We keep losing spray jobs on long parts because the robot stands still. I want a motorized floor track for paint booths with two carriages on one line, each driven separately. One carries a spray robot, the other its paint equipment, up to 1,000 kg on each. The robot's foot takes four M16 screws, 225 mm across the track by 448 mm along it. The equipment frame takes M16 in two rows 545 mm apart, at 0, 425, 1,275 and 2,125 mm along. Both should stand no higher than 450 mm off the floor.

With the other carriage parked out of the way, each needs 5 m of normal working travel at 0.9 m/s or better. It should repeat a position within 0.5 mm and, fully loaded, stop from full speed within 250 mm. Customers can give us 12 m by 1.5 m of floor, everything included, and that floor may be 10 mm high or low. Nothing longer than 6 m gets through their doors, and their cranes lift 1.5 t. Supply is 400 V three-phase, with 6 kW of motors in total. The booth is ventilated but counts as explosion zone 2, and paint mist settles on everything, so keep it off whatever the carriages run on. If a drive fails, two fitters must be able to change it without lifting the robot.

We'd build about 20 a year. I'd like the works cost near €40,000 each, bought parts included. How and where we make things is up to you. The amplifiers and safety controls sit in the robot's cabinet outside the booth, so leave those out.

**Design reasoning**

**Two carriages on one line**

The doors settle the first question: a track with 5 m of travel and two carriages is about 10 m long, so the bed has to come in two pieces. I make each section 5,000 mm long and under 1,100 kg bare, which suits the crane. The whole bed in one lift would be about 2 t.

The equipment frame's screws span 2,125 mm. Its deck also needs a drive at the outer end and buffers at the inner one, which makes it 2,720 mm long. The robot's deck is 785 mm. On a 10,060 mm bed the two have 6,425 mm of free movement together. I keep 250 mm for braking at each end and 400 mm between the carriages, which leaves 5,525 mm of working travel.

**What moves them**

A rotating screw fails on speed. A 63 mm steel screw supported over 9 m whirls at about 95 rpm, and with a 40 mm lead that is 0.06 m/s. Belts would need two separate loops, each passing the other carriage. With a fixed rack, both carriages share one line of teeth and each brings its own pinion, so I take a helical module 3 rack.

The loaded long carriage counts as about 1,830 kg with its rotor. Stopping it from 1.05 m/s within 250 mm, after 20 ms of delay, takes 1,830 × 1.05² / (2 × 0.229) = 4.4 kN. A 36-tooth pinion has a pitch radius of 57.3 mm, so the reducer's 300 N m peak gives 5.24 kN. The stop then takes 1.05² / (2 × 2.86) + 0.021 = 0.214 m. A 3 kW motor at 3,500 rpm through 20:1 gives 1.05 m/s and 2.69 kN continuously. Two of them use exactly the 6 kW.

The pinion is 120.6 mm over its tips and lifts out through a 125 mm bore in the drive's hanger plate. The right-angle reducer hangs between the beams with its shaft upward, 28.5 mm above the floor sheet. To change it, the fitters take off the left cover above it, lift out the pinion, push the carriage to the near half of the bed, draw back the motor, draw the screws and dowels and let the 12 kg reducer down. In the far half a chain trough leaves only 27 mm behind the hanger, too little to draw 55 mm screws. The felt oiling pinion must come off too, because it hangs lower than the dropped shaft's end. The carriage then rolls clear with the robot still on it.

A ground shim between reducer and hanger sets the backlash, 0.08 mm nominal. The rack lengths butt against a shoulder and are dowelled. The two end lengths have one 8 mm dowel each; if that took the whole peak alone it would see 5,240 / 50.3 = 104 MPa in shear, which a hardened pin carries: even S235 yields only at about 136 MPa.

**Guides and structure**

Plain wheels would need a second set underneath to hold the carriage down when a robot reaches out. Recirculating-ball blocks hold in every direction, so I use size 45 profile rails 970 mm apart, with four blocks under the short deck and six under the long one. The loaded robot carriage puts 12.4 kN / 4 = 3.1 kN on a block rated at 77.6 kN. The margin is there for the arm's overturning moment.

The beams are 200 × 100 × 8 tube in S355, with feet 1,050 mm apart. If half the robot carriage stood on one point at midspan, the moment would be 6.2 kN × 1.05 / 4 = 1.6 kN m, or 7 MPa and 0.03 mm of sag. Strength would allow a smaller tube, but this depth makes room for the drives. The rails lie 75 mm inside the jacks, so a cross member at every foot takes 6.2 kN × 0.075 = 0.47 kN m, about 10 MPa.

The decks are 30 mm S355 plate. With the whole payload at the middle of the 970 mm span, the short deck sees 20 MPa and sags 0.5 mm. In 20 mm plate it would sag 1.7 mm, which the robot would feel. Five windows take 109 kg out of the long deck. With the equipment's weight midway between its two rows, the left rail carries 4.6 kN of it. At 243 mm from the nearer row, that bends the 1,370 mm of plate left beside the windows to about 5 MPa.

**Making twenty a year**

Twenty tracks do not pay for casting patterns or press tools. The cost aim points to sawn tube, cut plate and folded sheet, welded, with machining only where something runs or locates. Both carriages share their drive, hanger, pump stand and bumpers.

A long weldment moves, so the rail seats are bright bars, 55 and 60 mm high, stitch-welded on. Each section is stress relieved and straightened, then its seats are milled in one holding to 51 mm. The left seat also carries the rack, so rail and rack locate on one milled shoulder. The 4 mm of stock works only if a section is straightened within 3 mm. Deck pads, block lands and shoulders are also milled after welding. Holes are then drilled in jigs. The small sheet brackets are laser-cut and folded, and the felt axle is turned.

Rails, blocks, rack sets, motors, reducers, chains, buffers, pumps and sensors are bought.

**Paint mist, oil and cables**

Folded covers run over both rails from end plate to end plate, on posts that stand 10 mm outside the deck edges, and the decks reach in beneath them. A last right-hand cover that stopped 760 mm short, to leave the far buffer in sight, would also leave about 635 mm of rail open. The rack lies inside the left rail, where covers as narrow as the right-hand ones would leave it open, so the left ones are 60 mm wider and reach 19 mm past its teeth. They overlap the pinion's bore by 28 mm, so each comes off by its four screws: for a drive change, where the pinion comes out and again where it goes back in. The long deck's switch flag would strike them if it stood close to the teeth, so it stands 29 mm inside those and 10 mm clear of the covers. The place for its switch on the robot's deck lies 25 mm further in. An electric pump on each carriage oils the blocks and the felt pinion that wipes the rack.

Each carriage has its own cable chain with a 150 mm bend radius. The fixed ends meet near the middle, at a terminal box, so each chain is only about 5.9 m or less. Motor, encoder, control and earth lines have separate compartments. The price is floor length: the bows stand out about 475 mm at the near end and 325 mm at the far end.

**Putting it together**

The floor plates go down first, with two anchors each. The sections stand on jack screws with a nominal 30 mm gap beneath the feet, and are dowelled, bolted and levelled. Rails and racks follow, bridging the bed joint. The blocks run on from the near end. Each deck, with its drive already hung, is lowered beside the rack, pushed into mesh until its shoulder meets the left-hand blocks, and screwed down. Oil lines, stands, end plates, covers and chains come last.

**Check against the brief**

- Payload, 1,000 kg each: met for weight: the highest stress found from it is 20 MPa, in the short deck, whose plate yields at 345 MPa. The brief gives no overturning moment for the arm, so that must be checked for each robot.
- Screw patterns: met, 225 × 448 mm, and rows 545 mm apart with holes at 0, 425, 1,275 and 2,125 mm.
- Mounting height: met, 398.5 mm, or 408.5 mm where the floor is 10 mm low.
- Working travel: met, 5,525 mm.
- Speed: met, 1.05 m/s.
- Stopping distance: met by calculation at 214 mm for the heavier carriage; to be confirmed at run-in.
- Repeatability: to be tested. Backlash at the rack is only part of it; the reducer's play must be had from its maker and added before release.
- Floor space: met, 1,280 mm wide and about 10.9 m long with the chain bows.
- Uneven floor: met, on the jacks, whose 30 mm gap becomes 20 to 40 mm.
- Doors and crane: met, about 5.06 m and under 1,100 kg a section.
- Supply and power: met, 400 V and 6 kW.
- Zone 2: the electrical parts are bought to that rating; the assembled track still has to be assessed.
- Mist off the running surfaces: met for mist that settles. The covers run from end to end, and reach 17 mm past the right rail and 19 mm past the rack's teeth. Drifting mist can still get in under their inner edges; that must be tried in a booth, and the covers given lips if it reaches the rails.
- Drive change without lifting the robot: to be tested. The layout allows it in the near half of the bed, but the room for hands under the decks must be tried on the first track.
- Works cost: not costed; bought parts and shop hours must be summed against the €40,000 before release. Stock sections, shared parts and limited machining serve it.

Two weak spots remain. The buffers between the carriages take 700 J. With both loaded and closing at 1.2 m/s the blow is about 570 J, and drives still pushing at their peak add 5.24 kN × 28 mm = 147 J. That makes 717 J, which is too much. At 2.1 m/s the blow alone would be about 1,750 J, so the controller must hold the closing speed to 1.1 m/s, which makes about 626 J with the drives pushing, or the buffers must be larger. The motor brakes only hold; stopping depends on the amplifiers. How far a carriage runs on if they or the mains fail is still open, and must be worked out with the cabinet's supplier.

design.py (build123d, millimetres) builds the pieces and their assembly, and ends with product, the parts list, where each made piece names the folder of its shop programs. Its other words: bodies: what moves as one, the first standing still; joins: how the copies of a body hold; joints: a tree, each at 0 in the pose drawn; stops: copies that meet at the end of a range; couples: gears, screws, belts and cables; cables: drawn only; order: each copy with the way it comes from, and how far; show: about six seconds of the product at work; stands: false if it is held, hung or bolted down; mounted: what a wall, door or bench holds; slings: cloth or cord fast to two bodies; carries: the load of its use; yearly: how many are made in a year; spec: the ratings, loads, sizes and flows of such a product; drives: what moves each axis; tools: tool points with their payload. Part 1 of 4:

FILE: design.py
"""Floor travel track for spray robots: a welded bed in two sections, a short robot carriage and a long platform carriage."""
import math
from dataclasses import dataclass

from build123d import *


# ---------------------------------------------------------------- standards
PITCH = {4: 0.7, 6: 1, 8: 1.25, 10: 1.5, 12: 1.75, 16: 2, 20: 2.5}  # ISO 261
CORE = {4: 3.3, 6: 5, 8: 6.8, 10: 8.5, 12: 10.2, 16: 14, 20: 17.5}  # tap drills
CLEAR = {4: 4.5, 6: 6.6, 8: 9, 10: 11, 12: 13.5, 16: 17.5, 20: 22}  # ISO 273
CAP = {4: (7, 3), 6: (10, 5), 8: (13, 6), 10: (16, 8), 12: (18, 10), 16: (24, 14)}  # ISO 4762: head, key
BUTTON = {4: (7.6, 2.2, 2.5), 6: (10.5, 3.3, 4), 8: (14, 4.4, 5)}  # ISO 7380: head, height, key
HEXAGON = {20: (30, 12.5)}  # ISO 4017: flats, height
NUT = {12: (18, 10.8), 16: (24, 14.8), 20: (30, 18)}  # ISO 4032: flats, height
WASHER = (13, 24, 2.5)  # ISO 7089 M12
LOCK_WASHER = (6.4, 11, 0.7)  # DIN 6798 A, M6
CLINCH = (8.7, 0.9, 11, 4)  # self-clinching nut M6: shank and its length, body and its height
PORT_PITCH, GLAND_THREAD = 1, (12, 1.5)  # M8 x 1 for oil fittings, M12 x 1.5 for glands
TIGHT = 0.03  # by which a pressed dowel's hole is reamed under size
LEVELLING, FACING, BED_STOCK = 0.5, 2, 4  # stock on a ground face, on a milled one, and on one that is milled on a welded section
DEBURR, DECK_EDGE = 0.4, 1  # the chamfer on cut edges that a hand meets
# A bed section is welded with its seat bars clamped to a straight jig, and a deck with its pads and shoulder. Each is then stress relieved
# at 600 C and straightened, a section within 3 and a deck within 1, and its seats are cut in one holding on the portal mill.
SHEET_T = 3
SIDES = (-1, 1)

# ---------------------------------------------------------------- bed
BED_Z = 50
BEAM_W, BEAM_H, BEAM_WALL, BEAM_R = 100, 200, 8, 12
BEAM_OUT = 515
BEAM_IN, BEAM_X, BEAM_TOP = BEAM_OUT - BEAM_W, BEAM_OUT - BEAM_W / 2, BED_Z + BEAM_H
SECTION_L, END_T = 5000, 30
MIDDLE = END_T + SECTION_L
LENGTH = 2 * MIDDLE
SECTION_Y = (MIDDLE - SECTION_L / 2, MIDDLE + SECTION_L / 2)
FLANGE_T = END_T - BED_STOCK
BEAM_L = SECTION_L - 2 * FLANGE_T
VENT_D, VENT_Z = 12, 35
VENT_Y = [s * y for s in SIDES for y in (2330, 1600)]
SILL_Z = 185  # top of the end plates' webs, and underside of the chain troughs
BEARER, BEARER_WALL, BEARER_R, BEARER_L, BEARER_X = 25, 2, 4, 2300, 105  # square tubes under the troughs
FLOOR_Z = SILL_Z - BEARER  # the drives pass 28 over it
CROSS_W, CROSS_H, CROSS_WALL, CROSS_R, CROSS_VENT = 80, 100, 5, 8, 8
FLOOR_W, FLOOR_L = 2 * BEAM_IN, SECTION_L / 2
EAR_X, EAR_H = 595, 185
WEB_H = SILL_Z - BED_Z
CUT_R = 4
GUSSET_L, GUSSET_T = 95, 12
RAIL_X = 485
END_SCREWS = [(s * RAIL_X, h) for s in SIDES for h in (30, 180)]
EAR_HOLE_X, EAR_HOLE_H = 565, (30, 102)
EAR_HOLES = [(s * EAR_HOLE_X, h) for s in SIDES for h in EAR_HOLE_H]
END_EAR_HOLES = [(s * EAR_HOLE_X, EAR_HOLE_H[1]) for s in SIDES]
DOWEL_D, DOWEL_L = 16, 50
SLIP_DOWEL, FAST_DOWEL = ((s * 350, 65) for s in SIDES)  # each flange holds one dowel and takes the other's

# feet
FOOT_PITCH, FEET = 1050, 5
FOOT_Y = [(k - (FEET - 1) / 2) * FOOT_PITCH for k in range(FEET)]
FOOT_W, FOOT_L, FOOT_T = 90, 250, 20
FOOT_X = BEAM_OUT + FOOT_W / 2
CHEEK_H, CHEEK_T, CHEEK_TOP, CHEEK_TOE = 100, 15, 20, 4
HOLD_DOWNS = [(0, s * 64) for s in SIDES]
# The bed is lifted a section at a time (1,100 kg), bare of rails, covers and carriages, by four M20 hoist rings of 2 t each, bolted through
# the hold-down holes of its second and fourth pair of feet
PLATE_W, PLATE_L, PLATE_T, PLATE_R = 160, 460, 20, 30
ANCHORS = [(25, s * 185) for s in SIDES]
JACK_L, HOLD_DOWN_L, HOLD_DOWN_TIP = 120, 140, 0.5

# guides: profile rail 45 with narrow blocks
RAIL_W, RAIL_H, RAIL_WAIST, RAIL_PITCH, RAIL_HOLE, RAIL_CBORE, RAIL_SINK = 45, 38, 34, 105, 14, 20, 17
RAIL_CAP_T, RAIL_CAP_TIGHT, RAIL_LEAD_IN = 4, 0.1, 1
EDGE_BREAK = 1  # on rail, block and rack, where each lies in the corner of a shoulder
SEAT_BAR_H, MASTER_BAR_H, MASTER_SEAT_W, MASTER_SEAT_OUT = 55, 60, 100, 28  # the left rail is the master, and shares its wider seat with the rack
RAIL_SEAT_H = SEAT_BAR_H - BED_STOCK
RAIL_Z = BEAM_TOP + RAIL_SEAT_H
MID_RAIL_HOLES, END_RAIL_HOLES, RAIL_TAIL = 30, 32, 22.5
MID_RAIL_L = MID_RAIL_HOLES * RAIL_PITCH
END_RAIL_L = (END_RAIL_HOLES - 0.5) * RAIL_PITCH + RAIL_TAIL
SECTION_HOLES = MID_RAIL_HOLES // 2 + END_RAIL_HOLES
RAIL_SEAT_L = MID_RAIL_L / 2 + END_RAIL_L  # one bar a section, from the bed's joint to the rail's end
RAIL_THREAD = 24
BLOCK_W, BLOCK_L, BLOCK_BODY, BLOCK_H, BLOCK_GAP, BLOCK_THREAD, BLOCK_PLAY = 86, 139, 97, 60, 9.5, 17, 0.05
BLOCK_HOLES = [(a * 30, b * 30) for a in SIDES for b in SIDES]
BLOCK_PORT, BLOCK_CAP_DROP, PORT_RING, PORT_GAP = 58, 0.5, (5, 1.5), 1.15  # the oil port's O-ring is squeezed by 23%

# rack and pinions: helical, module 3
MODULE, PRESSURE, TOOTH_PITCH, BACKLASH = 3, 20, 10, 0.08
HELIX = math.acos(math.pi * MODULE / TOOTH_PITCH)
FLANK = math.atan(math.tan(math.radians(PRESSURE)) / math.cos(HELIX))
TEETH, FELT_TEETH, PINION_W = 36, 18, 30
PINION_R, FELT_R = (n * TOOTH_PITCH / math.tau for n in (TEETH, FELT_TEETH))
DRIVE_X, DRIVE_D = -350, 158
PITCH_X = DRIVE_X - PINION_R
RACK_L, RACK_W, RACK_LINE, RACK_HOLE_X, RACK_HOLE_PITCH, RACK_CBORE, RACK_SINK = 1000, 29, 26, -16, 125, 14, 9
RACK_PIN_D, RACK_PIN_L, RACK_PIN_PITCH, RACK_PIN_SUNK, RACK_PIN_HOLE = 8, 40, 500, 14, 18
FULL_RACKS = 9
END_RACK_L = (LENGTH - FULL_RACKS * RACK_L) // 2  # the rack runs from end to end of the bed, and its middle length bridges the joint
RACKS = [("Near rack", END_RACK_L / 2), *[("Rack", END_RACK_L + (k + 0.5) * RACK_L) for k in range(FULL_RACKS)], ("Far rack", LENGTH - END_RACK_L / 2)]
RACK_SCREW_X, RACK_Z = PITCH_X + RACK_HOLE_X, RAIL_Z
SHOULDER_X = (RAIL_W / 2, RAIL_X + PITCH_X - RACK_LINE)  # from the master rail's middle: rail and rack butt against the two flanks of one shoulder
SHOULDER_W, SHOULDER_T = SHOULDER_X[1] - SHOULDER_X[0], 6
MESH_Z = RACK_Z + RACK_W / 2
RACK_THREAD = 15

# covers
COVER_TOP, COVER_IN, SKIRT_Z, COVER_SEAM = 420, {-1: 385, 1: 445}, 240, 1  # the left covers reach in over the rack
COVER_PITCH, COVERS = 1610, 3
JOINT_COVER_PITCH = LENGTH - 2 * COVERS * COVER_PITCH
COVER_SCREW_X, COVER_SCREW_END = (480, 510), 20
POST_PAD_T, POST_PAD_H, POST_W, POST_T, POST_R, POST_IN, POST_Z = 25, 50, 80, 6, 8, 465, 210
POST_OUT, POST_TOP = BEAM_OUT + POST_PAD_T + POST_T, COVER_TOP - SHEET_T
POST_Y = [y for k in range(1, COVERS + 1) for y in (k * COVER_PITCH, LENGTH - k * COVER_PITCH)]  # a post under each seam
POST_SCREW_Y = [s * 20 for s in SIDES]
COVER_OUT = POST_OUT + SHEET_T

# end plates and buffers
HORN_IN, HORN_H = 435, POST_TOP - BED_Z
BUFFER_D, BUFFER_L, BUFFER_STUD, BUFFER_Z = 80, 80, 55, 350
BUFFER_PLATE_T = 12  # a bonded steel face, which spreads the striker's blow over all of the foam
FAR_BUFFER_W, FAR_BUFFER_H, FAR_BUFFER_DROP, FAR_BUFFER_R = 90, 160, 15, 8  # the far ones are upright blocks, their middles so far under the studs
BUFFER_REACH = END_T + BUFFER_L + BUFFER_PLATE_T
BUFFER_HOLES = [(s * RAIL_X, BUFFER_Z - BED_Z) for s in SIDES]
CAP_HOLES = [(s * x, 341) for s in SIDES for x in (481, 513)]
HORN_HOLES = [(s * x, END_T - COVER_SCREW_END) for s in SIDES for x in COVER_SCREW_X]
EYE_HOLES = [(s * 345, END_T / 2) for s in SIDES]
SMALL_THREAD, CAP_THREAD, EYE_THREAD = 12, 15, 20

# vane past the far right horn; its heights are measured from the buffer's stud
VANE_T, VANE_X, VANE_FOOT, VANE_KNEE, VANE_L, VANE_R = 5, 450, 85, 25, 230, 10
VANE_ROOT, VANE_TIP = (-85, 65), (40, 122)
VANE_FOLD = 45
VANE_SCREWS, VANE_STUD = [(VANE_X - x, BED_Z + h - BUFFER_Z) for x, h in CAP_HOLES if x > 0], (VANE_X - RAIL_X, 0)

# chains and troughs
CHAIN_W, CHAIN_IN, CHAIN_H, CHAIN_PITCH, CHAIN_R, CHAIN_RISE = 236, 200, 76, 75, 150, 15
BAR_W, BAR_T, LINK_SKIN = 40, 8, 3
TROUGH_W, TROUGH_H, TROUGH_L = 250, 100, 2380
TROUGH_HOLE_END, TROUGH_HOLE_Z = 20, (40, 66)
CHAIN_Z = SILL_Z + SHEET_T
LANES = {"motor": (-24, 14), "earth": (-6, 5), "encoder": (10, 9), "control": (24, 9)}  # each cable's place in the bundle and diameter
DIVIDERS, DIVIDER_T, DIVIDER_L = (-34, -13, 1, 17, 32), 3, 16  # in every second link
RELIEF_W, RELIEF_L, RELIEF_TOP = 72, 14, 14  # strain-relief clamp in each end bracket
BOX_X, BOX_Y, BOX_W, BOX_L, BOX_H, BOX_LID, BOX_FOOT, GLAND_PITCH, GLAND_L, GLAND_Z = -45, 5000, 300, 300, 74, 6, 6, 30, 24, 50
BOX_SOCKETS = [(-130 + 24 * k, (20, 54)[k % 2]) for k in range(6)]  # M23, a row for each carriage, facing the entry opening
BOX_EAR, BOX_LID_SCREW = 14, 135
BOX_HOLES = [(s * (BOX_W / 2 + BOX_EAR), y) for s in SIDES for y in (-130, -20)]  # all on the near section, which it stays with in transport
BED_EARTH = (280, -70)  # from the terminal box
LUG_T, LUG_L, LUG_BARREL = 1.5, 22, 7
ENTRY_Y, ENTRY_W, ENTRY_L, ENTRY_R = 4470, 140, 180, 30  # opening for the plant's cables
ENTRY_SHEET_Y = MIDDLE - FLOOR_L / 2

# ---------------------------------------------------------------- carriages; d is measured from a deck's outer end
DECK_W, DECK_T = 1060, 30
BLOCK_SEAT_X = {-1: RAIL_X - BLOCK_W / 2, 1: RAIL_X - BLOCK_W / 2 - 10}  # a milled land under each edge
BLOCK_STOP_BAR, BLOCK_STOP_END = 10, 45  # a deck's master blocks butt against one shoulder, stitch-welded along its back
DECK_Z = RAIL_Z + BLOCK_H - FACING
DECK_TOP = DECK_Z + DECK_T
NOTCH_X = HORN_IN - 5  # a deck's tongue passes between the end plate's horns as the buffers give
STRIKER_D, STRIKER_T, STRIKER_W, STRIKER_H, STRIKER_GATE = 77, 25, 84, 76, (60, 30)  # its legs straddle the rail, and bear half of a far buffer's force
NOTCH_D = STRIKER_D + STRIKER_T
SEAT_X, SEAT_R, SEAT_L, SEAT_BORE = (-NOTCH_X, DRIVE_X + 145), (12, 25), 2 * DRIVE_D, 128
SEAT_DEPTH = 5  # the short deck's drive seat is a milled recess; the long deck's, on which nothing stands, is only skimmed
SEAT_SCREWS = [(x, s * y) for x in (-53, 0, 53) for s in SIDES for y in (80, 112)]
SEAT_DOWELS, SEAT_SPARE = [(110, s * 64) for s in SIDES], (110, 0)
PAD_STOCK, PAD_T = 12, 9.5
ROBOT_PAD_W, ROBOT_PAD_L, PAD_R, ROBOT_PAD_HOLE = 105, 260, 15, 37
ROBOT_X, ROBOT_Y, ROBOT_GAUGE, ROBOT_BASE = -22, 502, 225, 374
ROBOT_PADS = [(ROBOT_X + a * ROBOT_GAUGE / 2, ROBOT_Y + b * ROBOT_BASE / 2, b) for a in SIDES for b in SIDES]
PLATFORM_X, PLATFORM_GAUGE, STRIP_W, STRIP_BORE = 30, 545, 160, 80
WINDOW_W, WINDOW_L, WINDOW_R, WINDOW_PITCH = 350, 270, 50, 425
WINDOW_Y = [1300 + k * WINDOW_PITCH for k in range(5)]
STRIP_X = [PLATFORM_X + s * PLATFORM_GAUGE / 2 for s in SIDES]
STRIPS = {"Long pad": (1025, 1880), "Middle pad": (1990, 2735), "End pad": (2845, 3280)}
STRIP_HOLE_Y = [WINDOW_Y[0] + k * WINDOW_PITCH for k in (-0.5, 0.5, 2.5, 4.5)]

# drive: hung under the seat
# It is serviced on the track. The motor is unclamped through the key hole on the inboard side and drawn back off its four screws. The pinion
# lifts out through the seat's bore, once the cover above is off; with its screws and dowels drawn, the reducer then drops to the floor, and the carriage rolls off it.
HANGER_STOCK, HANGER_OUT, HANGER_IN, HANGER_L, HANGER_R, HANGER_BORE, HANGER_CBORE, HANGER_SINK = 20, 75, 130, 260, 10, 125, 18, 11
HANGER_T = HANGER_STOCK - LEVELLING
HANGER_Z = DECK_Z + FACING  # its land under the deck is milled with the block seats
BORE_CAP_H, BORE_CAP_WALL, BORE_CAP_TIGHT = 12, 2, 0.4  # its rubber coat is squeezed in the bore
CUBE, CUBE_CLEAR, NECK_D, NECK_L, ADAPTER_L, REDUCER_RATIO = 110, 2.5, 100, 70, 30, 20
CUBE_Z = RACK_Z - CUBE_CLEAR - CUBE / 2
CUBE_PINS, CUBE_PIN_D, CUBE_PIN_L, CUBE_PIN_HOLE = [(s * 42, 0) for s in SIDES], 10, 50, 14
CUBE_HOLES = [(a * 42, b * 42) for a in SIDES for b in SIDES]
MOTOR_FACE = CUBE / 2 + NECK_L + ADAPTER_L
SHIM_STOCK, SHIM_T, SHIM_PIN_HOLE = 15, 14.5, 10.5  # ground to set the backlash
WEB_STOCK, WEB_FACED = 25, 60
WEB_T, WEB_X = WEB_STOCK - FACING, CUBE / 2 + SHIM_T
WEB_TOP = HANGER_Z - HANGER_T - CUBE_Z
SHAFT_D, SPLINE_MODULE, SPLINES, SPLINE_ROOM, COLLAR_D = 32, 1.25, 24, 0.25, 42  # DIN 5480 W32 x 1.25: centred on its flanks, clear at tips and roots
PINION_Z = MESH_Z - PINION_W / 2
SHAFT_TOP = PINION_Z + PINION_W - 1
END_WASHER_D, END_WASHER_T = 45, 5
MOTOR_L, MOTOR_FLANGE, MOTOR_PILOT, MOTOR_PCD, MOTOR_SHAFT_D, MOTOR_SHAFT_L, HUB_D = 250, 12, 95, 130, 22, 45, 54
CLAMP_AT, CLAMP_SLIT, CLAMP_L = (17.5, 5, -18), 1.5, 26
MOTOR_HOLES = [(a * MOTOR_PCD / 2 * math.cos(math.pi / 4), b * MOTOR_PCD / 2 * math.sin(math.pi / 4)) for a in SIDES for b in SIDES]
SOCKET_AT, SOCKET_RISE, SOCKET_REACH, PLUG_D, PLUG_L = (160, 220), 22, 30, 26, 60  # M23
UNDER_Z = CUBE_Z + CUBE / 2 + SOCKET_RISE
GUARD_X, GUARD_Y, GUARD_L, GUARD_H, GUARD_FOOT = 8, 64, 116, 38, 30
GUARD_HOLES = [(s * 26, 19) for s in SIDES]
GUARD_SCREWS = [(GUARD_X + x, s * (GUARD_Y + y)) for s in SIDES for x, y in GUARD_HOLES]

# felt pinion
FELT_X, FELT_D = PITCH_X + FELT_R, -25
FELT_ARM_Z, FELT_ARM_H, FELT_ARM_W, FELT_ARM_L = PINION_Z + PINION_W + 1, 27, 24, 38
FELT_BACK_W, FELT_BACK_T, FELT_BACK_H, FELT_SCREW_X, FELT_SCREW_Z, FELT_ROOT_R = 64, 12, 46, 22, 9, 9
FELT_SCREW_H = DECK_Z + FELT_SCREW_Z - FELT_ARM_Z
AXLE_D, AXLE_L, AXLE_FLATS, AXLE_HEAD, AXLE_THREAD, AXLE_RELIEF, AXLE_BORE, AXLE_PORT = 12, PINION_W + 1.5, 18, 5, 13, (6.5, 3.15), 3.5, 2
AXLE_PORT_Z = -11
AXLE_WAY = AXLE_THREAD - AXLE_PORT_Z + AXLE_PORT

# bumpers and flags at the gap between the decks
BUMPER_X = (-252, 218)
BUMPER_W, BUMPER_L, BUMPER_H, BUMPER_T, RIB_LAND = 100, 104, 80, 12, 6
BUMPER_HOLES = [(s * 36, y) for s in SIDES for y in (42, 82)]
CUSHION_D, CUSHION_L, CUSHION_Z, CUSHION_STUD = 80, 40, 40, 10
FLAG_L, FLAG_H, FLAG_FOOT, FLAG_FOOT_L, FLAG_RISE, FLAG_T = 150, 90, 40, 66, 36, 4
FLAG_HOLES = [(-27, s * 17) for s in SIDES]

# the payload's locating bracket on the long deck: a ribbed angle, and a block whose tongue reaches out over the middle pad
ANGLE_W, ANGLE_H, ANGLE_FOOT, ANGLE_T, ANGLE_R, ANGLE_Y = 160, 62, 100, 10, 12, 2840
ANGLE_RIB_X, ANGLE_RIB_T, ANGLE_RIB_L, ANGLE_RIB_H, ANGLE_RIB_NOSE = (-72, -28), 12, 86, 50, 20
KEY_X, KEY_W, KEY_L, KEY_H, KEY_CBORE, KEY_SINK, TONGUE_L, TONGUE_T = 32, 80, 76, 50, 18, 20, 100, 12
KEY_HOLES = [(s * 20, 30) for s in SIDES]
ANGLE_HOLES = [(x, KEY_HOLES[0][1] - ANGLE_FOOT) for x in (sum(ANGLE_RIB_X) / 2, *[KEY_X + u for u, _ in KEY_HOLES])]
SPARE_HOLES = [(-365, 2753), (-329, 2753), (-365, 2900)]  # clear of the left covers

# chain stand
STAND_W, STAND_L, STAND_T, STAND_D = 200, 76, 10, 41
LEG_X, LEG_L, LEG_H, LEG_D = 78, 50, 128, 47
TABLE_W, TABLE_T, TABLE_FROM, TABLE_TO, TABLE_R, ACCESS_D = 240, 8, -70, 130, 6, 16
TABLE_NOTCH = (5, 100, 90)  # the cables' way down
STAND_HOLES = [(s * 52, d) for s in SIDES for d in (15, 65)]
CHAIN_END_D = 72
CHAIN_HOLES = [(s * 92, d) for s in SIDES for d in (20, 55)]
RELIEF_AT = 35  # from the chain's moving end, between its screws
TABLE_Z = DECK_TOP + STAND_T + LEG_H + TABLE_T
CABLE_R = 43
SLOT_D, SLOT_L, SLOT_W, GROMMET_RIM, GROMMET_LIP = CHAIN_END_D + CABLE_R, 76, 37, 3, 2
CLEAT_D, CLEAT_W, CLEAT_T, CLEAT_H, CLEAT_SCREW_X, LUG_D = 410, 96, 20, 50, 40, 300  # under the deck

# lubrication
PUMP_X, PUMP_H, PUMP_HOLE_Y = 358, 238, 103
MAST_W, MAST_T, MAST_R, MAST_FOOT, MAST_EAR = 165, 6, 8, 60, 25
MAST_HOLES = [(-44, s * 60) for s in SIDES]
LID_Z, LID_T, LID_W, LID_L = -36, 10, 172, 206
TANK_X, TANK_W, TANK_L, TANK_H, TANK_WALL = 98, 128, 176, 160, 3
HEAD_X, HEAD_Y, HEAD_W, HEAD_L, HEAD_TOP = 61, -15, 100, 168, 100
PUMP_GLAND, PUMP_OUTLET = (61, HEAD_Y - HEAD_L / 2 - 22, 52), (132, -LID_L / 2, LID_Z + LID_T + 9)
OIL_D, OIL_R, OIL_H, OIL_PITCH, OUTLET_PITCH, ELBOW, ELBOW_REACH = 4, 14, 6, 5.5, 14, 12, 14
PORT_THREAD, OIL_WAY = 10, 3.5
MANIFOLD_W, MANIFOLD_H, MANIFOLD_END = 30, 22, 22
CLIP_W, CLIP_T, CLIP_LINES = 12, 1, 3  # the lines lie on the deck, and clips and screws stay 4.5 under the pads' faces

# limit sensors and wiring under the decks
SENSOR_X, SENSOR_D, SENSOR_L, SENSOR_GAP, SENSOR_NUT = 400, 430, 60, 4, (24, 4)  # M18 x 1
OVERTRAVEL = 250  # from where a limit sensor trips to the buffers
DOG_T, DOG_L, DOG_IN, DOG_OUT, DOG_SCREW_X, DOG_SLOT = 5, 350, 385, 458, 442, 20
DOG_Y = BUFFER_REACH - STRIKER_D + SENSOR_D + OVERTRAVEL - DOG_L / 2
DOG_HOLES = [(DOG_SCREW_X, k * 140) for k in (-1, 0, 1)]
BEAM_DOG_HOLES = [(x - BEAM_X, s * (SECTION_Y[0] - DOG_Y) + y) for s in SIDES for x, y in DOG_HOLES]
SENSOR_Z = BEAM_TOP + DOG_T + SENSOR_GAP
ZED_W, ZED_DROP, ZED_WEB, ZED_TOE, ZED_HEEL, ZED_HOLE = 40, 72, 28, 20, 65, 18.5
ZED_HOLES = [(-51, s * 10) for s in SIDES]
APPROACH, APPROACH_X, APPROACH_END = 400, 330, 30  # the robot carriage's second sensor meets the platform's long dog this far before their buffers touch
APPROACH_L = APPROACH + CUSHION_L + APPROACH_END
APPROACH_ROOT, APPROACH_LIP, APPROACH_R = 130, 25, 10
APPROACH_DROP = DECK_Z - SENSOR_Z + SENSOR_GAP + SHEET_T
APPROACH_HOLES = [(ZED_HOLES[0][0], y) for y in (20, 110)]
HUB_X, HUB_AT, HUB_W, HUB_L, HUB_H, HUB_PORTS = 355, 580, 130, 40, 22, (-45, 45)
HUB_HOLES = [(s * 20, 0) for s in SIDES]
HUB_Z = DECK_Z - HUB_H / 2
M12_D, M12_L = 15, 40
PUMP_CABLE_X, PUMP_CABLE_AHEAD, LEAD_D = 403, 145, 5


@dataclass(frozen=True)
class Carriage:
    """What differs between the two carriages. way is 1 where d runs toward +y."""
    name: str
    end: float
    way: int
    length: float
    blocks: tuple
    chain_x: float
    chain_fixed: float
    chain_links: int
    slot_x: float
    pump_y: float
    manifold: tuple
    line_d: float
    felt_drop: tuple
    clips: tuple
    side_clips: tuple
    flag: tuple
    switch_x: float

    def y(self, d):
        return self.end + self.way * d

    def d(self, y):
        return (y - self.end) * self.way

    @property
    def turn(self):
        return 90 - 90 * self.way

    @property
    def seat_t(self):
        return DECK_T - (SEAT_DEPTH if self is ROBOT else LEVELLING)

    @property
    def outlets(self):
        return 2 * len(self.blocks) + 1


ROBOT = Carriage("robot carriage", 50, 1, 785, (235, 695), 90, 2 * TROUGH_L, 79, 155,
                 239, (303, 350), 435, (-266, 380), (-166, 95), (), (353, 738), -350)
PLATFORM = Carriage("platform carriage", 3600, -1, 2720, (235, 1430, 2630), -105, LENGTH - 2 * TROUGH_L, 75, -145,
                    3440, (150, 205), 274, (-100, 225), (20,), (800, 2000), (-375, 2677), 345)
CARRIAGES = (ROBOT, PLATFORM)
SWITCH_HOLES = (32, 70)  # from a deck's inner end, left empty for the user's own switch, which the other deck's flag trips; each hub has a port for it
OVERRUN = ROBOT.y(STRIKER_D) - BUFFER_REACH
GAP = PLATFORM.y(PLATFORM.length) - ROBOT.y(ROBOT.length) - CUSHION_L
STROKE = LENGTH - BUFFER_REACH - PLATFORM.y(STRIKER_D)

ON = (Align.CENTER, Align.CENTER, Align.MIN)
UNDER = (Align.CENTER, Align.CENTER, Align.MAX)
BESIDE = (Align.MIN, Align.CENTER, Align.MIN)
FOOTED = (Align.CENTER, Align.MIN)
PX, NX, PY, NY, UP, DOWN = (1, 0, 0), (-1, 0, 0), (0, 1, 0), (0, -1, 0), (0, 0, 1), (0, 0, -1)


# ---------------------------------------------------------------- features
def facing(x, y, z, way=UP, across=None):
    """A place whose z axis points along way."""
    return Plane((x, y, z), x_dir=across or (PY if way[0] else PX), z_dir=way).location


def level(points, z):
    return Locations(*[(x, y, z) for x, y in points])


def drilled(d, depth):
    Cylinder(d / 2, depth, align=UNDER, mode=Mode.SUBTRACT)


def tap_drill(size, pitch=None):
    return size - pitch if pitch else CORE[size]


def pilot_depth(size, depth, pitch=None):
    return depth + 3 * (pitch or PITCH[size])


def tapped(size, depth, pitch=None):
    """A blind thread, with its tap drill's hole under it."""
    drilled(size, depth)
    drilled(tap_drill(size, pitch), pilot_depth(size, depth, pitch))


def deburr(part, *ends, size=DEBURR):
    """Breaks the edges of a plate's underside (0), its top (-1), or both."""
    chamfer([edge for end in ends for edge in part.faces().sort_by(Axis.Z)[end].edges()], size)


def corners(sketch, test):
    return [v for v in sketch.vertices() if test(v.X, v.Y)]


def both_halves(half):
    return [*half, *[(-x, y) for x, y in reversed(half)]]


def angle_section(leg_x, leg_y, t, r):
    """A bent angle with its outer corner at the origin; the legs' signs give their directions."""
    tx, ty = math.copysign(t, leg_x), math.copysign(t, leg_y)
    with BuildSketch() as section:
        Polygon((0, 0), (leg_x, 0), (leg_x, ty), (tx, ty), (tx, leg_y), (0, leg_y), align=None)
        fillet(corners(section, lambda x, y: math.dist((x, y), (0, 0)) < 0.01), r + t)
        fillet(corners(section, lambda x, y: math.dist((x, y), (tx, ty)) < 0.01), r)
    return section.sketch


def zed_section(drop):
    """A sheet folded to a Z, whose heel lies under z = 0 and whose toe passes x = 0."""
    top = angle_section(ZED_WEB - ZED_HEEL, -drop / 2, SHEET_T, SHEET_T)
    toe = angle_section(ZED_WEB + ZED_TOE + SHEET_T, drop / 2, SHEET_T, SHEET_T)
    with BuildSketch(Plane.XZ) as section:
        with Locations((-ZED_WEB, 0)):
            add(top)
        with Locations((-ZED_WEB - SHEET_T, -drop)):
            add(toe)
    return section.sketch


# ---------------------------------------------------------------- bed
def make_side_beam():
    with BuildPart() as beam:
        with BuildSketch(Plane.XZ):
            RectangleRounded(BEAM_W, BEAM_H, BEAM_R)
            RectangleRounded(BEAM_W - 2 * BEAM_WALL, BEAM_H - 2 * BEAM_WALL, BEAM_R - BEAM_WALL, mode=Mode.SUBTRACT)
        extrude(amount=BEAM_L / 2, both=True)
        with Locations(*[facing(BEAM_W / 2, y, VENT_Z, PX) for y in VENT_Y]):
            drilled(VENT_D, BEAM_WALL)
        with level(BEAM_DOG_HOLES, BEAM_H / 2):
            drilled(6, BEAM_WALL)
    return beam.part


def make_cross_member():
    with BuildPart() as member:
        with BuildSketch(Plane.YZ):
            RectangleRounded(CROSS_W, CROSS_H, CROSS_R)
            RectangleRounded(CROSS_W - 2 * CROSS_WALL, CROSS_H - 2 * CROSS_WALL, CROSS_R - CROSS_WALL, mode=Mode.SUBTRACT)
        extrude(amount=BEAM_IN, both=True)
        with Locations(facing(0, 0, -CROSS_H / 2, DOWN)):
            drilled(CROSS_VENT, CROSS_WALL)
    return member.part


def flange_outline():
    web = FLOOR_Z - SHEET_T - BED_Z
    with BuildSketch() as outline:
        Polygon(*both_halves([(EAR_X, 0), (EAR_X, EAR_H), (BEAM_OUT, EAR_H), (BEAM_OUT, BEAM_H), (BEAM_IN, BEAM_H), (BEAM_IN, web)]), align=None)
        fillet(corners(outline, lambda x, y: abs(x) > BEAM_OUT + 1), CUT_R)
        with Locations(*[(s * (BEAM_IN - CUT_R), web) for s in SIDES]):  # reliefs for the floor sheet's corners
            Circle(CUT_R, mode=Mode.SUBTRACT)
    return outline.sketch


def make_section_flange():
    with BuildPart() as flange:
        extrude(flange_outline(), FLANGE_T)
        deburr(flange, 0, -1)
        with level([*END_SCREWS, SLIP_DOWEL], FLANGE_T):
            drilled(DOWEL_D, FLANGE_T)  # M16 for the end plate, H7 for the other flange's dowel
        with level([FAST_DOWEL], FLANGE_T):
            drilled(DOWEL_D - TIGHT, FLANGE_T)
        with level(EAR_HOLES, FLANGE_T):
            drilled(CLEAR[16], FLANGE_T)
    return flange.part


def make_flange_gusset():
    reach = EAR_X - BEAM_OUT
    with BuildPart() as gusset:
        with BuildSketch():
            Polygon((0, 0), (reach, 0), (reach, RIB_LAND), (RIB_LAND, GUSSET_L), (0, GUSSET_L), align=None)
        extrude(amount=GUSSET_T / 2, both=True)
    return gusset.part


def spaced(length, pitch, way=1):
    """Places at that pitch about a length's middle; the first is half a pitch from the end that way points to."""
    return [way * (length / 2 - (k + 0.5) * pitch) for k in range(length // pitch)]


def from_joint(pitch):
    """Places along a seat, the first half a pitch from the bed's joint."""
    return [(k + 0.5) * pitch for k in range(round(RAIL_SEAT_L / pitch))]


def rack_seat_holes(pitch):
    return [(RAIL_X + RACK_SCREW_X, y) for y in from_joint(pitch)]


def make_rail_seat():
    with BuildPart() as seat:
        Box(RAIL_W, RAIL_SEAT_L, RAIL_SEAT_H, align=(Align.CENTER, Align.MIN, Align.MIN))
        with level(rail_holes(SECTION_HOLES), RAIL_SEAT_H):
            tapped(12, RAIL_THREAD)
    return seat.part


def make_far_master_seat():
    with BuildPart() as seat:
        with Locations((-MASTER_SEAT_OUT, 0)):
            Box(MASTER_SEAT_W, RAIL_SEAT_L, RAIL_SEAT_H, align=Align.MIN)
        with Locations((SHOULDER_X[0], 0)):  # the shoulder between rail and rack
            Box(SHOULDER_W, RAIL_SEAT_L, RAIL_SEAT_H + SHOULDER_T, align=Align.MIN)
        with level(rail_holes(SECTION_HOLES), RAIL_SEAT_H):
            tapped(12, RAIL_THREAD)
        with level(rack_seat_holes(RACK_HOLE_PITCH), RAIL_SEAT_H):
            tapped(8, RACK_THREAD)
        with level(rack_seat_holes(RACK_PIN_PITCH), RAIL_SEAT_H):
            drilled(RACK_PIN_D - TIGHT, RACK_PIN_HOLE)
    return seat.part


def make_master_seat():
    far = make_far_master_seat()
    with BuildPart() as seat:
        mirror(far, Plane.XZ)
    return seat.part


def make_foot_base():
    with BuildPart() as base:
        Box(FOOT_W, FOOT_L, FOOT_T, align=ON)
        with Locations((0, 0, FOOT_T)):
            drilled(20, FOOT_T)
        with level(HOLD_DOWNS, FOOT_T):
            drilled(CLEAR[20], FOOT_T)
    return base.part


def make_foot_cheek():
    with BuildPart() as cheek:
        with BuildSketch():
            Polygon((0, 0), (FOOT_W, 0), (FOOT_W, CHEEK_TOE), (CHEEK_TOP, CHEEK_H), (0, CHEEK_H), align=None)
        extrude(amount=CHEEK_T / 2, both=True)
    return cheek.part


def floor_plate_outline():
    with BuildSketch() as outline:
        RectangleRounded(PLATE_W, PLATE_L, PLATE_R)
    return outline.sketch


def make_floor_plate():
    with BuildPart() as plate:
        extrude(floor_plate_outline(), PLATE_T)
        deburr(plate, -1)
        with level(HOLD_DOWNS, PLATE_T):
            drilled(20, PLATE_T)
        with level(ANCHORS, PLATE_T):
            drilled(CLEAR[20], PLATE_T)
    return plate.part


def make_floor_sheet():
    with BuildPart() as sheet:
        Box(FLOOR_W, FLOOR_L, SHEET_T, align=ON)
    return sheet.part


ENTRY_HOLES = [(BOX_X + x, BOX_Y - ENTRY_SHEET_Y + y) for x, y in [*BOX_HOLES, BED_EARTH]]


def entry_opening():
    with BuildSketch() as opening:
        with Locations((BOX_X, ENTRY_Y - ENTRY_SHEET_Y)):
            RectangleRounded(ENTRY_W, ENTRY_L, ENTRY_R)
    return opening.sketch


def make_entry_sheet():
    with BuildPart() as sheet:
        Box(FLOOR_W, FLOOR_L, SHEET_T, align=ON)
        extrude(entry_opening(), SHEET_T, mode=Mode.SUBTRACT)
        chamfer([edge for face in sheet.faces().filter_by(Axis.Z) for edge in face.inner_wires().edges()], DEBURR)
        with level(ENTRY_HOLES, SHEET_T):
            drilled(CLINCH[0], SHEET_T)
    return sheet.part


TROUGH_HOLES = [(s * (TROUGH_L / 2 - TROUGH_HOLE_END), z) for s in SIDES for z in TROUGH_HOLE_Z]


def trough_section():
    with BuildSketch() as section:
        Rectangle(TROUGH_W, TROUGH_H, align=FOOTED)
        with Locations((0, SHEET_T)):
            Rectangle(TROUGH_W - 2 * SHEET_T, TROUGH_H, align=FOOTED, mode=Mode.SUBTRACT)
        fillet(section.vertices().group_by(Axis.Y)[1], SHEET_T)
        fillet(section.vertices().group_by(Axis.Y)[0], 2 * SHEET_T)
    return section.sketch


def make_chain_trough():
    with BuildPart() as trough:
        extrude(Plane.XZ * trough_section(), TROUGH_L / 2, both=True)
        chamfer(trough.edges().group_by(Axis.Z)[-1].filter_by(Axis.Y) + trough.faces().filter_by(Axis.Y).edges(), DEBURR)
        with Locations(*[facing(TROUGH_W / 2, y, z, PX) for y, z in TROUGH_HOLES]):
            drilled(CLEAR[6], TROUGH_W)
    return trough.part


def make_trough_bearer():
    with BuildPart() as bearer:
        with BuildSketch(Plane.XZ):
            RectangleRounded(BEARER, BEARER, BEARER_R)
            RectangleRounded(BEARER - 2 * BEARER_WALL, BEARER - 2 * BEARER_WALL, BEARER_R - BEARER_WALL, mode=Mode.SUBTRACT)
        extrude(amount=BEARER_L / 2, both=True)
    return bearer.part


def end_plate_outline():
    with BuildSketch() as outline:
        Polygon(*both_halves([(EAR_X, 0), (EAR_X, EAR_H), (POST_OUT, EAR_H), (POST_OUT, HORN_H), (HORN_IN, HORN_H), (HORN_IN, WEB_H)]), align=None)
        fillet(outline.vertices(), CUT_R)
    return outline.sketch


def make_end_plate():
    with BuildPart() as plate:
        extrude(end_plate_outline(), END_T)
        deburr(plate, 0, -1)
        with level(END_SCREWS + END_EAR_HOLES, END_T):
            drilled(CLEAR[16], END_T)
        with level(BUFFER_HOLES, END_T):
            drilled(CLEAR[12], END_T)
        with level(CAP_HOLES, END_T):
            tapped(6, CAP_THREAD)
        with Locations(*[facing(x, HORN_H, z, PY) for x, z in HORN_HOLES]):
            tapped(6, SMALL_THREAD)
        with Locations(*[facing(x, WEB_H, z, PY) for x, z in EYE_HOLES]):
            tapped(12, EYE_THREAD)  # for the eyes that lift this plate alone, 50 kg
    return plate.part


def vane_blade():
    """What lies beyond the knee, measured from the fold."""
    with BuildSketch() as blade:
        Polygon((VANE_KNEE, VANE_ROOT[0]), (VANE_L, VANE_TIP[0]), (VANE_L, VANE_TIP[1]), (VANE_KNEE, VANE_ROOT[1]), align=None)
        fillet(corners(blade, lambda x, y: x > VANE_L - 1), VANE_R)
    return blade.sketch


def make_end_vane():
    """It marks the track's far end for a sensor of the booth's own"""
    way = Vector(PX).rotate(Axis.Z, VANE_FOLD)
    inward, mitre = way.rotate(Axis.Z, 90) * VANE_T, (-VANE_T * math.tan(math.radians(VANE_FOLD / 2)), VANE_T)
    blade = Plane((0, 0, 0), x_dir=(way.X, 0, way.Y), z_dir=(inward.X, 0, inward.Y)) * vane_blade()
    with BuildPart() as vane:
        with BuildSketch(Plane.XZ.offset(-VANE_ROOT[0])) as knee:
            Polygon((-VANE_FOOT, 0), (0, 0), way * VANE_KNEE, way * VANE_KNEE + inward, mitre, (-VANE_FOOT, VANE_T), align=None)
            fillet(corners(knee, lambda x, y: math.dist((x, y), (0, 0)) < 0.01), 2 * VANE_T)
            fillet(corners(knee, lambda x, y: math.dist((x, y), mitre) < 0.01), VANE_T)
        extrude(amount=VANE_ROOT[1] - VANE_ROOT[0], dir=PY)
        extrude(blade, VANE_T)
        with level(VANE_SCREWS, VANE_T):
            drilled(CLEAR[6], VANE_T)
        with level([VANE_STUD], VANE_T):
            drilled(CLEAR[12], VANE_T)
    return vane.part


def make_post_pad():
    with BuildPart() as pad:
        Box(POST_W, POST_PAD_H, POST_PAD_T, align=ON)
        with level([(y, 0) for y in POST_SCREW_Y], POST_PAD_T):
            drilled(8, POST_PAD_T)
    return pad.part


POST_LEG, POST_ARM = POST_TOP - POST_Z + POST_PAD_H / 2, POST_OUT - POST_IN
POST_HOLES = [(x - POST_OUT, s * COVER_SCREW_END) for x in COVER_SCREW_X for s in SIDES]


def make_cover_post():
    section = angle_section(-POST_ARM, -POST_LEG, POST_T, POST_R)
    with BuildPart() as post:
        extrude(Plane.XZ * section, POST_W / 2, both=True)
        with level(POST_HOLES, 0):
            drilled(6, POST_T)
        with Locations(*[facing(0, y, POST_Z - POST_TOP, PX) for y in POST_SCREW_Y]):
            drilled(CLEAR[8], POST_T)
    return post.part


def cover_holes(pitch):
    """A row at each end."""
    return [(x - COVER_OUT, s * (pitch / 2 - COVER_SCREW_END)) for x in COVER_SCREW_X for s in SIDES]


def cover(pitch, side):
    section = angle_section(COVER_IN[side] - COVER_OUT, SKIRT_Z - COVER_TOP, SHEET_T, SHEET_T)
    with BuildPart() as sheet:
        extrude(Plane.XZ * section, (pitch - COVER_SEAM) / 2, both=True)
        lengthwise = sheet.edges().filter_by(Axis.Y)
        ends = sheet.faces().filter_by(Axis.Y).edges()
        chamfer(lengthwise.group_by(Axis.X)[0] + lengthwise.group_by(Axis.Z)[0] + ends, DEBURR)
        with level(cover_holes(pitch), 0):
            drilled(CLEAR[6], SHEET_T)
    return sheet.part


def make_rail_cover():
    return cover(COVER_PITCH, 1)


def make_joint_cover():
    return cover(JOINT_COVER_PITCH, 1)


def make_rack_cover():
    return cover(COVER_PITCH, -1)


def make_rack_joint_cover():
    return cover(JOINT_COVER_PITCH, -1)


def make_limit_dog():
    with BuildPart() as dog:
        with BuildSketch():
            with Locations(((DOG_IN + DOG_OUT) / 2 - DOG_SCREW_X, 0)):
                RectangleRounded(DOG_OUT - DOG_IN, DOG_L, DOG_T)
            with Locations(*[(0, y) for _, y in DOG_HOLES]):
                SlotCenterToCenter(DOG_SLOT, CLEAR[6], rotation=90, mode=Mode.SUBTRACT)
        extrude(amount=DOG_T)
    return dog.part


# ---------------------------------------------------------------- decks
def turned(c, x, d, points):
    """A piece's holes, once it stands at (x, d) and looks away from the deck's outer end."""
    return [(x + c.way * u, d + v) for u, v in points]


def block_screws(c):
    return [p for s in SIDES for d in c.blocks for p in turned(c, s * RAIL_X, d, BLOCK_HOLES)]


def port_d(c, d):
    """A block's oil port lies toward the lines that cross the deck, or away from them where they cross the block itself."""
    toward = math.copysign(BLOCK_PORT, c.line_d - d)
    return d + toward if abs(c.line_d - d) > BLOCK_L else d - toward


def block_ports(c):
    return [(s * RAIL_X, port_d(c, d)) for s in SIDES for d in c.blocks]


def sensors(c):
    """Each sensor's x and d, and the side of the hub that its lead goes to."""
    return [(SENSOR_X, SENSOR_D, -1)] + [(APPROACH_X, c.length - APPROACH_END, 1)] * (c is ROBOT)


def sensor_screws(c):
    return [(x + u, d + v) for x, d, _ in sensors(c) for u, v in ZED_HOLES]


def approach_screws(c):
    return [(APPROACH_X + u, c.length - v) for u, v in APPROACH_HOLES] * (c is PLATFORM)


def bumper_screws(c):
    return [(x + u, c.length - v) for x in BUMPER_X for u, v in BUMPER_HOLES]


def mast_screws(c):
    return [(PUMP_X + x, c.d(c.pump_y + y)) for x, y in MAST_HOLES]


def manifold_length(c):
    return (c.outlets - 1) * OUTLET_PITCH + 2 * MANIFOLD_END


def manifold_holes(c):
    return [(s * (manifold_length(c) / 2 - 8), -7) for s in SIDES]


def clip_screws(c):
    return [(x, c.line_d - CLIP_W) for x in c.clips]


def side_clip_screws(c):
    return [(s * (RAIL_X + CLIP_W), d) for s in SIDES for d in c.side_clips]


def cleat_screws(c):
    return [(c.slot_x + s * CLEAT_SCREW_X, CLEAT_D) for s in SIDES]


def earth_screw(c):
    return c.slot_x + LANES["earth"][0], LUG_D


def angle_screws():
    return [(STRIP_X[1] + x, PLATFORM.d(ANGLE_Y + y)) for x, y in ANGLE_HOLES]


def pump_cable_hole(c):
    return PUMP_CABLE_X, c.d(c.pump_y - PUMP_CABLE_AHEAD)


def deck_holes(c):
    """Each pattern as (size, fine pitch, thread depth, points): depth None is a plain hole, and a negative one is tapped from below."""
    if c is ROBOT:
        payload, extra = [(x, c.d(y + b * ROBOT_PAD_HOLE)) for x, y, b in ROBOT_PADS], []
    else:
        payload, extra = [(x, c.d(y)) for x in STRIP_X for y in STRIP_HOLE_Y], angle_screws() + [(x, c.d(y)) for x, y in SPARE_HOLES]
    patterns = [
        (CLEAR[12], None, None, block_screws(c)),
        (*GLAND_THREAD, DECK_T, [pump_cable_hole(c)]),
        (16, None, DECK_T, payload),
        (10, None, DECK_T, bumper_screws(c) + extra),
        (8, None, DECK_T, turned(c, c.chain_x, 0, STAND_HOLES) + mast_screws(c)),
        (8, PORT_PITCH, DECK_T, [c.felt_drop]),
        (8, PORT_PITCH, PORT_THREAD, block_ports(c)),
        (OIL_WAY, None, None, block_ports(c)),
        (6, None, 18, turned(c, *c.flag, FLAG_HOLES) + [(c.switch_x, c.length - d) for d in SWITCH_HOLES]),
        (4, None, SMALL_THREAD, turned(c, *c.manifold, manifold_holes(c)) + clip_screws(c) + side_clip_screws(c)),
        (6, None, -18, sensor_screws(c) + approach_screws(c) + cleat_screws(c) + [earth_screw(c)]),
        (4, None, -SMALL_THREAD, [(HUB_X + x, HUB_AT + y) for x, y in HUB_HOLES])]
    return [(size, pitch, depth, [(x, c.way * d) for x, d in points]) for size, pitch, depth, points in patterns]


def on_seat(c, points):
    return [(DRIVE_X + x, c.way * DRIVE_D + y) for x, y in points]


FELT_SCREWS = [(FELT_X + s * FELT_SCREW_X, 0, FELT_SCREW_Z) for s in SIDES]


def seat_outline(c):
    with BuildSketch() as outline:
        with Locations((sum(SEAT_X) / 2, c.way * SEAT_L / 2)):
            Rectangle(SEAT_X[1] - SEAT_X[0], SEAT_L)
        for side, r in zip(SEAT_X, SEAT_R):
            fillet(corners(outline, lambda x, y: math.dist((x, y), (side, c.way * SEAT_L)) < 0.01), r)
    return outline.sketch


def deck_outline(c):
    rim = both_halves([(NOTCH_X, 0), (NOTCH_X, NOTCH_D), (DECK_W / 2, NOTCH_D), (DECK_W / 2, c.length)])
    with BuildSketch() as outline:
        Polygon(*[(x, c.way * d) for x, d in rim[::c.way]], align=None)
        with Locations((c.slot_x, c.way * SLOT_D)):
            SlotOverall(SLOT_L, SLOT_W, mode=Mode.SUBTRACT)
        if c is PLATFORM:
            with Locations(*[(PLATFORM_X, y - c.end) for y in WINDOW_Y]):
                RectangleRounded(WINDOW_W, WINDOW_L, WINDOW_R, mode=Mode.SUBTRACT)
    return outline.sketch

def deck(c):
    with BuildPart() as plate:
        extrude(deck_outline(c), DECK_T, dir=UP)
        seat = Pos(0, 0, c.seat_t) * seat_outline(c)
        if c is ROBOT:
            extrude(seat, SEAT_DEPTH, dir=UP, mode=Mode.SUBTRACT)
            floor = plate.edges().filter_by_position(Axis.Z, c.seat_t, c.seat_t)
            chamfer(floor.filter_by_position(Axis.Y, 0, NOTCH_D), DECK_EDGE)
        deburr(plate, 0, -1, size=DECK_EDGE)
        if c is PLATFORM:
            extrude(seat, LEVELLING, dir=UP, mode=Mode.SUBTRACT)
        with level(on_seat(c, [(0, 0)]), c.seat_t):
            CounterSinkHole(SEAT_BORE / 2, SEAT_BORE / 2 + DEBURR, counter_sink_angle=90)
        extrude(seat_outline(c), FACING, dir=UP, mode=Mode.SUBTRACT)
        for s, x in BLOCK_SEAT_X.items():
            with Locations((s * (x + DECK_W / 2) / 2, c.way * c.length / 2)):
                Box(DECK_W / 2 - x, c.length, FACING, align=ON, mode=Mode.SUBTRACT)
        rim = Pos(0, 0, FACING) * deck_outline(c).face().outer_wire()
        lands = plate.edges().filter_by_position(Axis.Z, FACING - 0.01, FACING + 0.01)
        chamfer(lands.filter_by(lambda e: rim.distance_to(e.center()) < 0.01), DEBURR)
        with level(on_seat(c, [*SEAT_SCREWS, SEAT_SPARE, *SEAT_DOWELS]), c.seat_t):
            drilled(10, c.seat_t)  # M10, and H7 for the two dowels
        with Locations(*[facing(*at, (0, -c.way, 0)) for at in FELT_SCREWS]):
            tapped(6, SMALL_THREAD)
        for size, pitch, depth, points in deck_holes(c):
            if depth in (None, DECK_T):
                with level(points, DECK_T):
                    drilled(size, DECK_T)
            else:
                with Locations(*[facing(x, y, DECK_T) if depth > 0 else facing(x, y, 0, DOWN) for x, y in points]):
                    tapped(size, abs(depth), pitch)
    return plate.part


def make_robot_deck():
    return deck(ROBOT)


def make_platform_deck():
    return deck(PLATFORM)


def shoulder_length(c):
    return c.blocks[-1] - c.blocks[0] + 2 * BLOCK_STOP_END


def block_shoulder(c):
    with BuildPart() as shoulder:
        Box(BLOCK_STOP_BAR - FACING, shoulder_length(c), BLOCK_STOP_BAR, align=BESIDE)
    return shoulder.part


def make_robot_shoulder():
    return block_shoulder(ROBOT)


def make_platform_shoulder():
    return block_shoulder(PLATFORM)


def make_striker():
    with BuildPart() as striker:
        with BuildSketch():
            Rectangle(STRIKER_W, STRIKER_H, align=FOOTED)
            Rectangle(*STRIKER_GATE, align=FOOTED, mode=Mode.SUBTRACT)
        extrude(amount=STRIKER_T / 2, both=True)
    return striker.part


def robot_pad_outline():
    with BuildSketch() as outline:
        RectangleRounded(ROBOT_PAD_W, ROBOT_PAD_L, PAD_R)
    return outline.sketch


def make_robot_pad():
    with BuildPart() as pad:
        extrude(robot_pad_outline(), PAD_T)
        deburr(pad, -1)
        with Locations((0, ROBOT_PAD_HOLE, PAD_T)):
            drilled(16, PAD_T)
    return pad.part


def along_strip(name, places):
    start, end = STRIPS[name]
    return [(0, y - (start + end) / 2) for y in places if start < y < end]


def strip_outline(name):
    start, end = STRIPS[name]
    with BuildSketch() as outline:
        RectangleRounded(STRIP_W, end - start, PAD_R)
        with Locations(*along_strip(name, WINDOW_Y)):
            Circle(STRIP_BORE / 2, mode=Mode.SUBTRACT)  # welded round inside
    return outline.sketch


def strip(name):
    with BuildPart() as pad:
        extrude(strip_outline(name), PAD_T)
        deburr(pad, -1)
        with level(along_strip(name, STRIP_HOLE_Y), PAD_T):
            drilled(16, PAD_T)
    return pad.part


def make_long_pad():
    return strip("Long pad")


def make_middle_pad():
    return strip("Middle pad")


def make_end_pad():
    return strip("End pad")


# ---------------------------------------------------------------- drive mounting
def hanger_outline(bore=HANGER_BORE):
    with BuildSketch() as outline:
        with Locations(((HANGER_IN - HANGER_OUT) / 2, 0)):
            RectangleRounded(HANGER_IN + HANGER_OUT, HANGER_L, HANGER_R)
        Circle(bore / 2, mode=Mode.SUBTRACT)
    return outline.sketch


def make_hanger_plate():
    with BuildPart() as plate:
        extrude(hanger_outline(), -HANGER_T)
        with Locations(*[facing(x, y, -HANGER_T, DOWN) for x, y in SEAT_SCREWS]):
            drilled(CLEAR[10], HANGER_T)
            drilled(HANGER_CBORE, HANGER_SINK)
        with level(SEAT_DOWELS, 0):
            drilled(10 - TIGHT, HANGER_T)
        with level(GUARD_SCREWS, 0):
            drilled(6, HANGER_T)
    return plate.part


def make_hanger_web():
    with BuildPart() as web:
        with Locations((0, -CUBE / 2, FACING)):
            Box(CUBE, CUBE / 2 + WEB_TOP, WEB_STOCK, align=(Align.CENTER, Align.MIN, Align.MAX))
            Box(CUBE, CUBE / 2 + WEB_FACED, FACING, align=(Align.CENTER, Align.MIN, Align.MAX), mode=Mode.SUBTRACT)
        with level(CUBE_HOLES, 0):
            drilled(CLEAR[10], WEB_T)
        with level(CUBE_PINS, 0):
            drilled(CUBE_PIN_D - TIGHT, WEB_T)
    return web.part


def make_mesh_shim():
    with BuildPart() as shim:
        Box(CUBE, CUBE, SHIM_T, align=ON)
        with level(CUBE_HOLES, SHIM_T):
            drilled(CLEAR[10], SHIM_T)
        with level(CUBE_PINS, SHIM_T):
            drilled(SHIM_PIN_HOLE, SHIM_T)
    return shim.part


def make_pinion_guard():
    section = angle_section(GUARD_FOOT, -GUARD_H, SHEET_T, SHEET_T)
    with BuildPart() as guard:
        extrude(Plane.YZ * section, GUARD_L / 2, both=True)
        with level(GUARD_HOLES, 0):
            drilled(CLEAR[6], SHEET_T)
    return guard.part


def make_pinion_washer():
    with BuildPart() as washer:
        Cylinder(END_WASHER_D / 2, END_WASHER_T, align=ON)
        chamfer(washer.edges().sort_by(Axis.Z)[-1], 1)
        Hole(CLEAR[12] / 2)
    return washer.part


def make_felt_bracket():
    with BuildPart() as bracket:
        Box(FELT_BACK_W, FELT_BACK_T, FELT_BACK_H, align=(Align.CENTER, Align.MAX, Align.MIN))
        Box(FELT_ARM_W, FELT_ARM_L, FELT_ARM_H, align=(Align.CENTER, Align.MAX, Align.MIN))
        roots = bracket.edges().filter_by(Axis.Z).filter_by(lambda e: abs(abs(e.center().X) - FELT_ARM_W / 2) < 0.01 and abs(e.center().Y + FELT_BACK_T) < 0.01)
        fillet(roots, FELT_ROOT_R)
        with Locations((0, FELT_D, FELT_ARM_H)):
            drilled(8, FELT_ARM_H)
        with Locations(*[facing(s * FELT_SCREW_X, 0, FELT_SCREW_H, PY) for s in SIDES]):
            drilled(CLEAR[6], FELT_BACK_T)
    return bracket.part


def make_felt_axle():
    neck, groove = AXLE_RELIEF
    with BuildPart() as axle:
        with BuildSketch(Plane.XY.offset(-AXLE_L)):
            RegularPolygon(AXLE_FLATS / 2, 6, major_radius=False)
        extrude(amount=-AXLE_HEAD)
        with BuildSketch(Plane.XZ):
            Polygon((0, -AXLE_L), (AXLE_D / 2, -AXLE_L), (AXLE_D / 2, 0), (neck / 2, 0), (neck / 2, groove), (4, groove), (4, AXLE_THREAD - 1),
                    (3, AXLE_THREAD), (0, AXLE_THREAD), align=None)
        revolve(axis=Axis.Z)
        with Locations((0, 0, AXLE_THREAD)):
            drilled(AXLE_BORE, AXLE_WAY)  # oil way
        with Locations(facing(AXLE_D / 2, 0, AXLE_PORT_Z, PX)):
            drilled(AXLE_PORT, AXLE_D)
    return axle.part


# ---------------------------------------------------------------- brackets and stands
def make_bumper_base():
    with BuildPart() as base:
        with BuildSketch():
            Rectangle(BUMPER_W, BUMPER_L, align=FOOTED)
            with Locations(*BUMPER_HOLES):
                Circle(CLEAR[10] / 2, mode=Mode.SUBTRACT)
        extrude(amount=BUMPER_T)
    return base.part


def make_bumper_face():
    with BuildPart() as face:
        with BuildSketch():
            Rectangle(BUMPER_W, BUMPER_H, align=FOOTED)
        extrude(amount=BUMPER_T)
        with Locations((0, CUSHION_Z, BUMPER_T)):
            drilled(10, BUMPER_T)
    return face.part


def make_bumper_rib():
    reach, height = BUMPER_L - 2 * BUMPER_T, BUMPER_H - RIB_LAND
    with BuildPart() as rib:
        with BuildSketch():
            Polygon((0, 0), (reach, 0), (reach, RIB_LAND), (RIB_LAND, height), (0, height), align=None)
        extrude(amount=BUMPER_T / 2, both=True)
    return rib.part


def make_flag():
    section = angle_section(-FLAG_FOOT, FLAG_H, FLAG_T, FLAG_T)
    with BuildPart() as flag:
        extrude(Plane.XZ * section, FLAG_FOOT_L / 2, both=True)
        with Locations((0, -FLAG_FOOT_L / 2, FLAG_RISE)):
            Box(FLAG_T, FLAG_L, FLAG_H - FLAG_RISE, align=(Align.MAX, Align.MIN, Align.MIN))
        with level(FLAG_HOLES, FLAG_T):
            drilled(CLEAR[6], FLAG_T)
    return flag.part


def make_locating_angle():
    section = angle_section(-ANGLE_FOOT, ANGLE_H, ANGLE_T, ANGLE_R)
    with BuildPart() as angle:
        extrude(Plane.YZ * section, ANGLE_W / 2, both=True)
        with level(ANGLE_HOLES, ANGLE_T):
            drilled(CLEAR[10], ANGLE_T)
    return angle.part


def make_locating_rib():
    with BuildPart() as rib:
        with BuildSketch():
            Polygon((ANGLE_R, 0), (ANGLE_RIB_L, 0), (ANGLE_RIB_L, ANGLE_RIB_H - ANGLE_RIB_NOSE), (ANGLE_RIB_L - ANGLE_RIB_NOSE, ANGLE_RIB_H),
                    (0, ANGLE_RIB_H), (0, ANGLE_R), align=None)
        extrude(amount=ANGLE_RIB_T / 2, both=True)
    return rib.part


def make_locating_block():
    with BuildPart() as block:
        Box(KEY_W, KEY_L, KEY_H, align=(Align.CENTER, Align.MIN, Align.MIN))
        Box(KEY_W, TONGUE_L, TONGUE_T, align=(Align.CENTER, Align.MAX, Align.MIN))
        with level(KEY_HOLES, KEY_H):
            drilled(CLEAR[10], KEY_H)
            drilled(KEY_CBORE, KEY_SINK)
    return block.part


def make_stand_base():
    with BuildPart() as base:
        with BuildSketch():
            Rectangle(STAND_W, STAND_L)
            with Locations(*[(x, d - STAND_D) for x, d in STAND_HOLES]):
                Circle(CLEAR[8] / 2, mode=Mode.SUBTRACT)
        extrude(amount=STAND_T)
    return base.part


def make_stand_leg():
    with BuildPart() as leg:
        Box(LEG_L, LEG_H, STAND_T, align=(Align.CENTER, Align.MIN, Align.CENTER))
    return leg.part
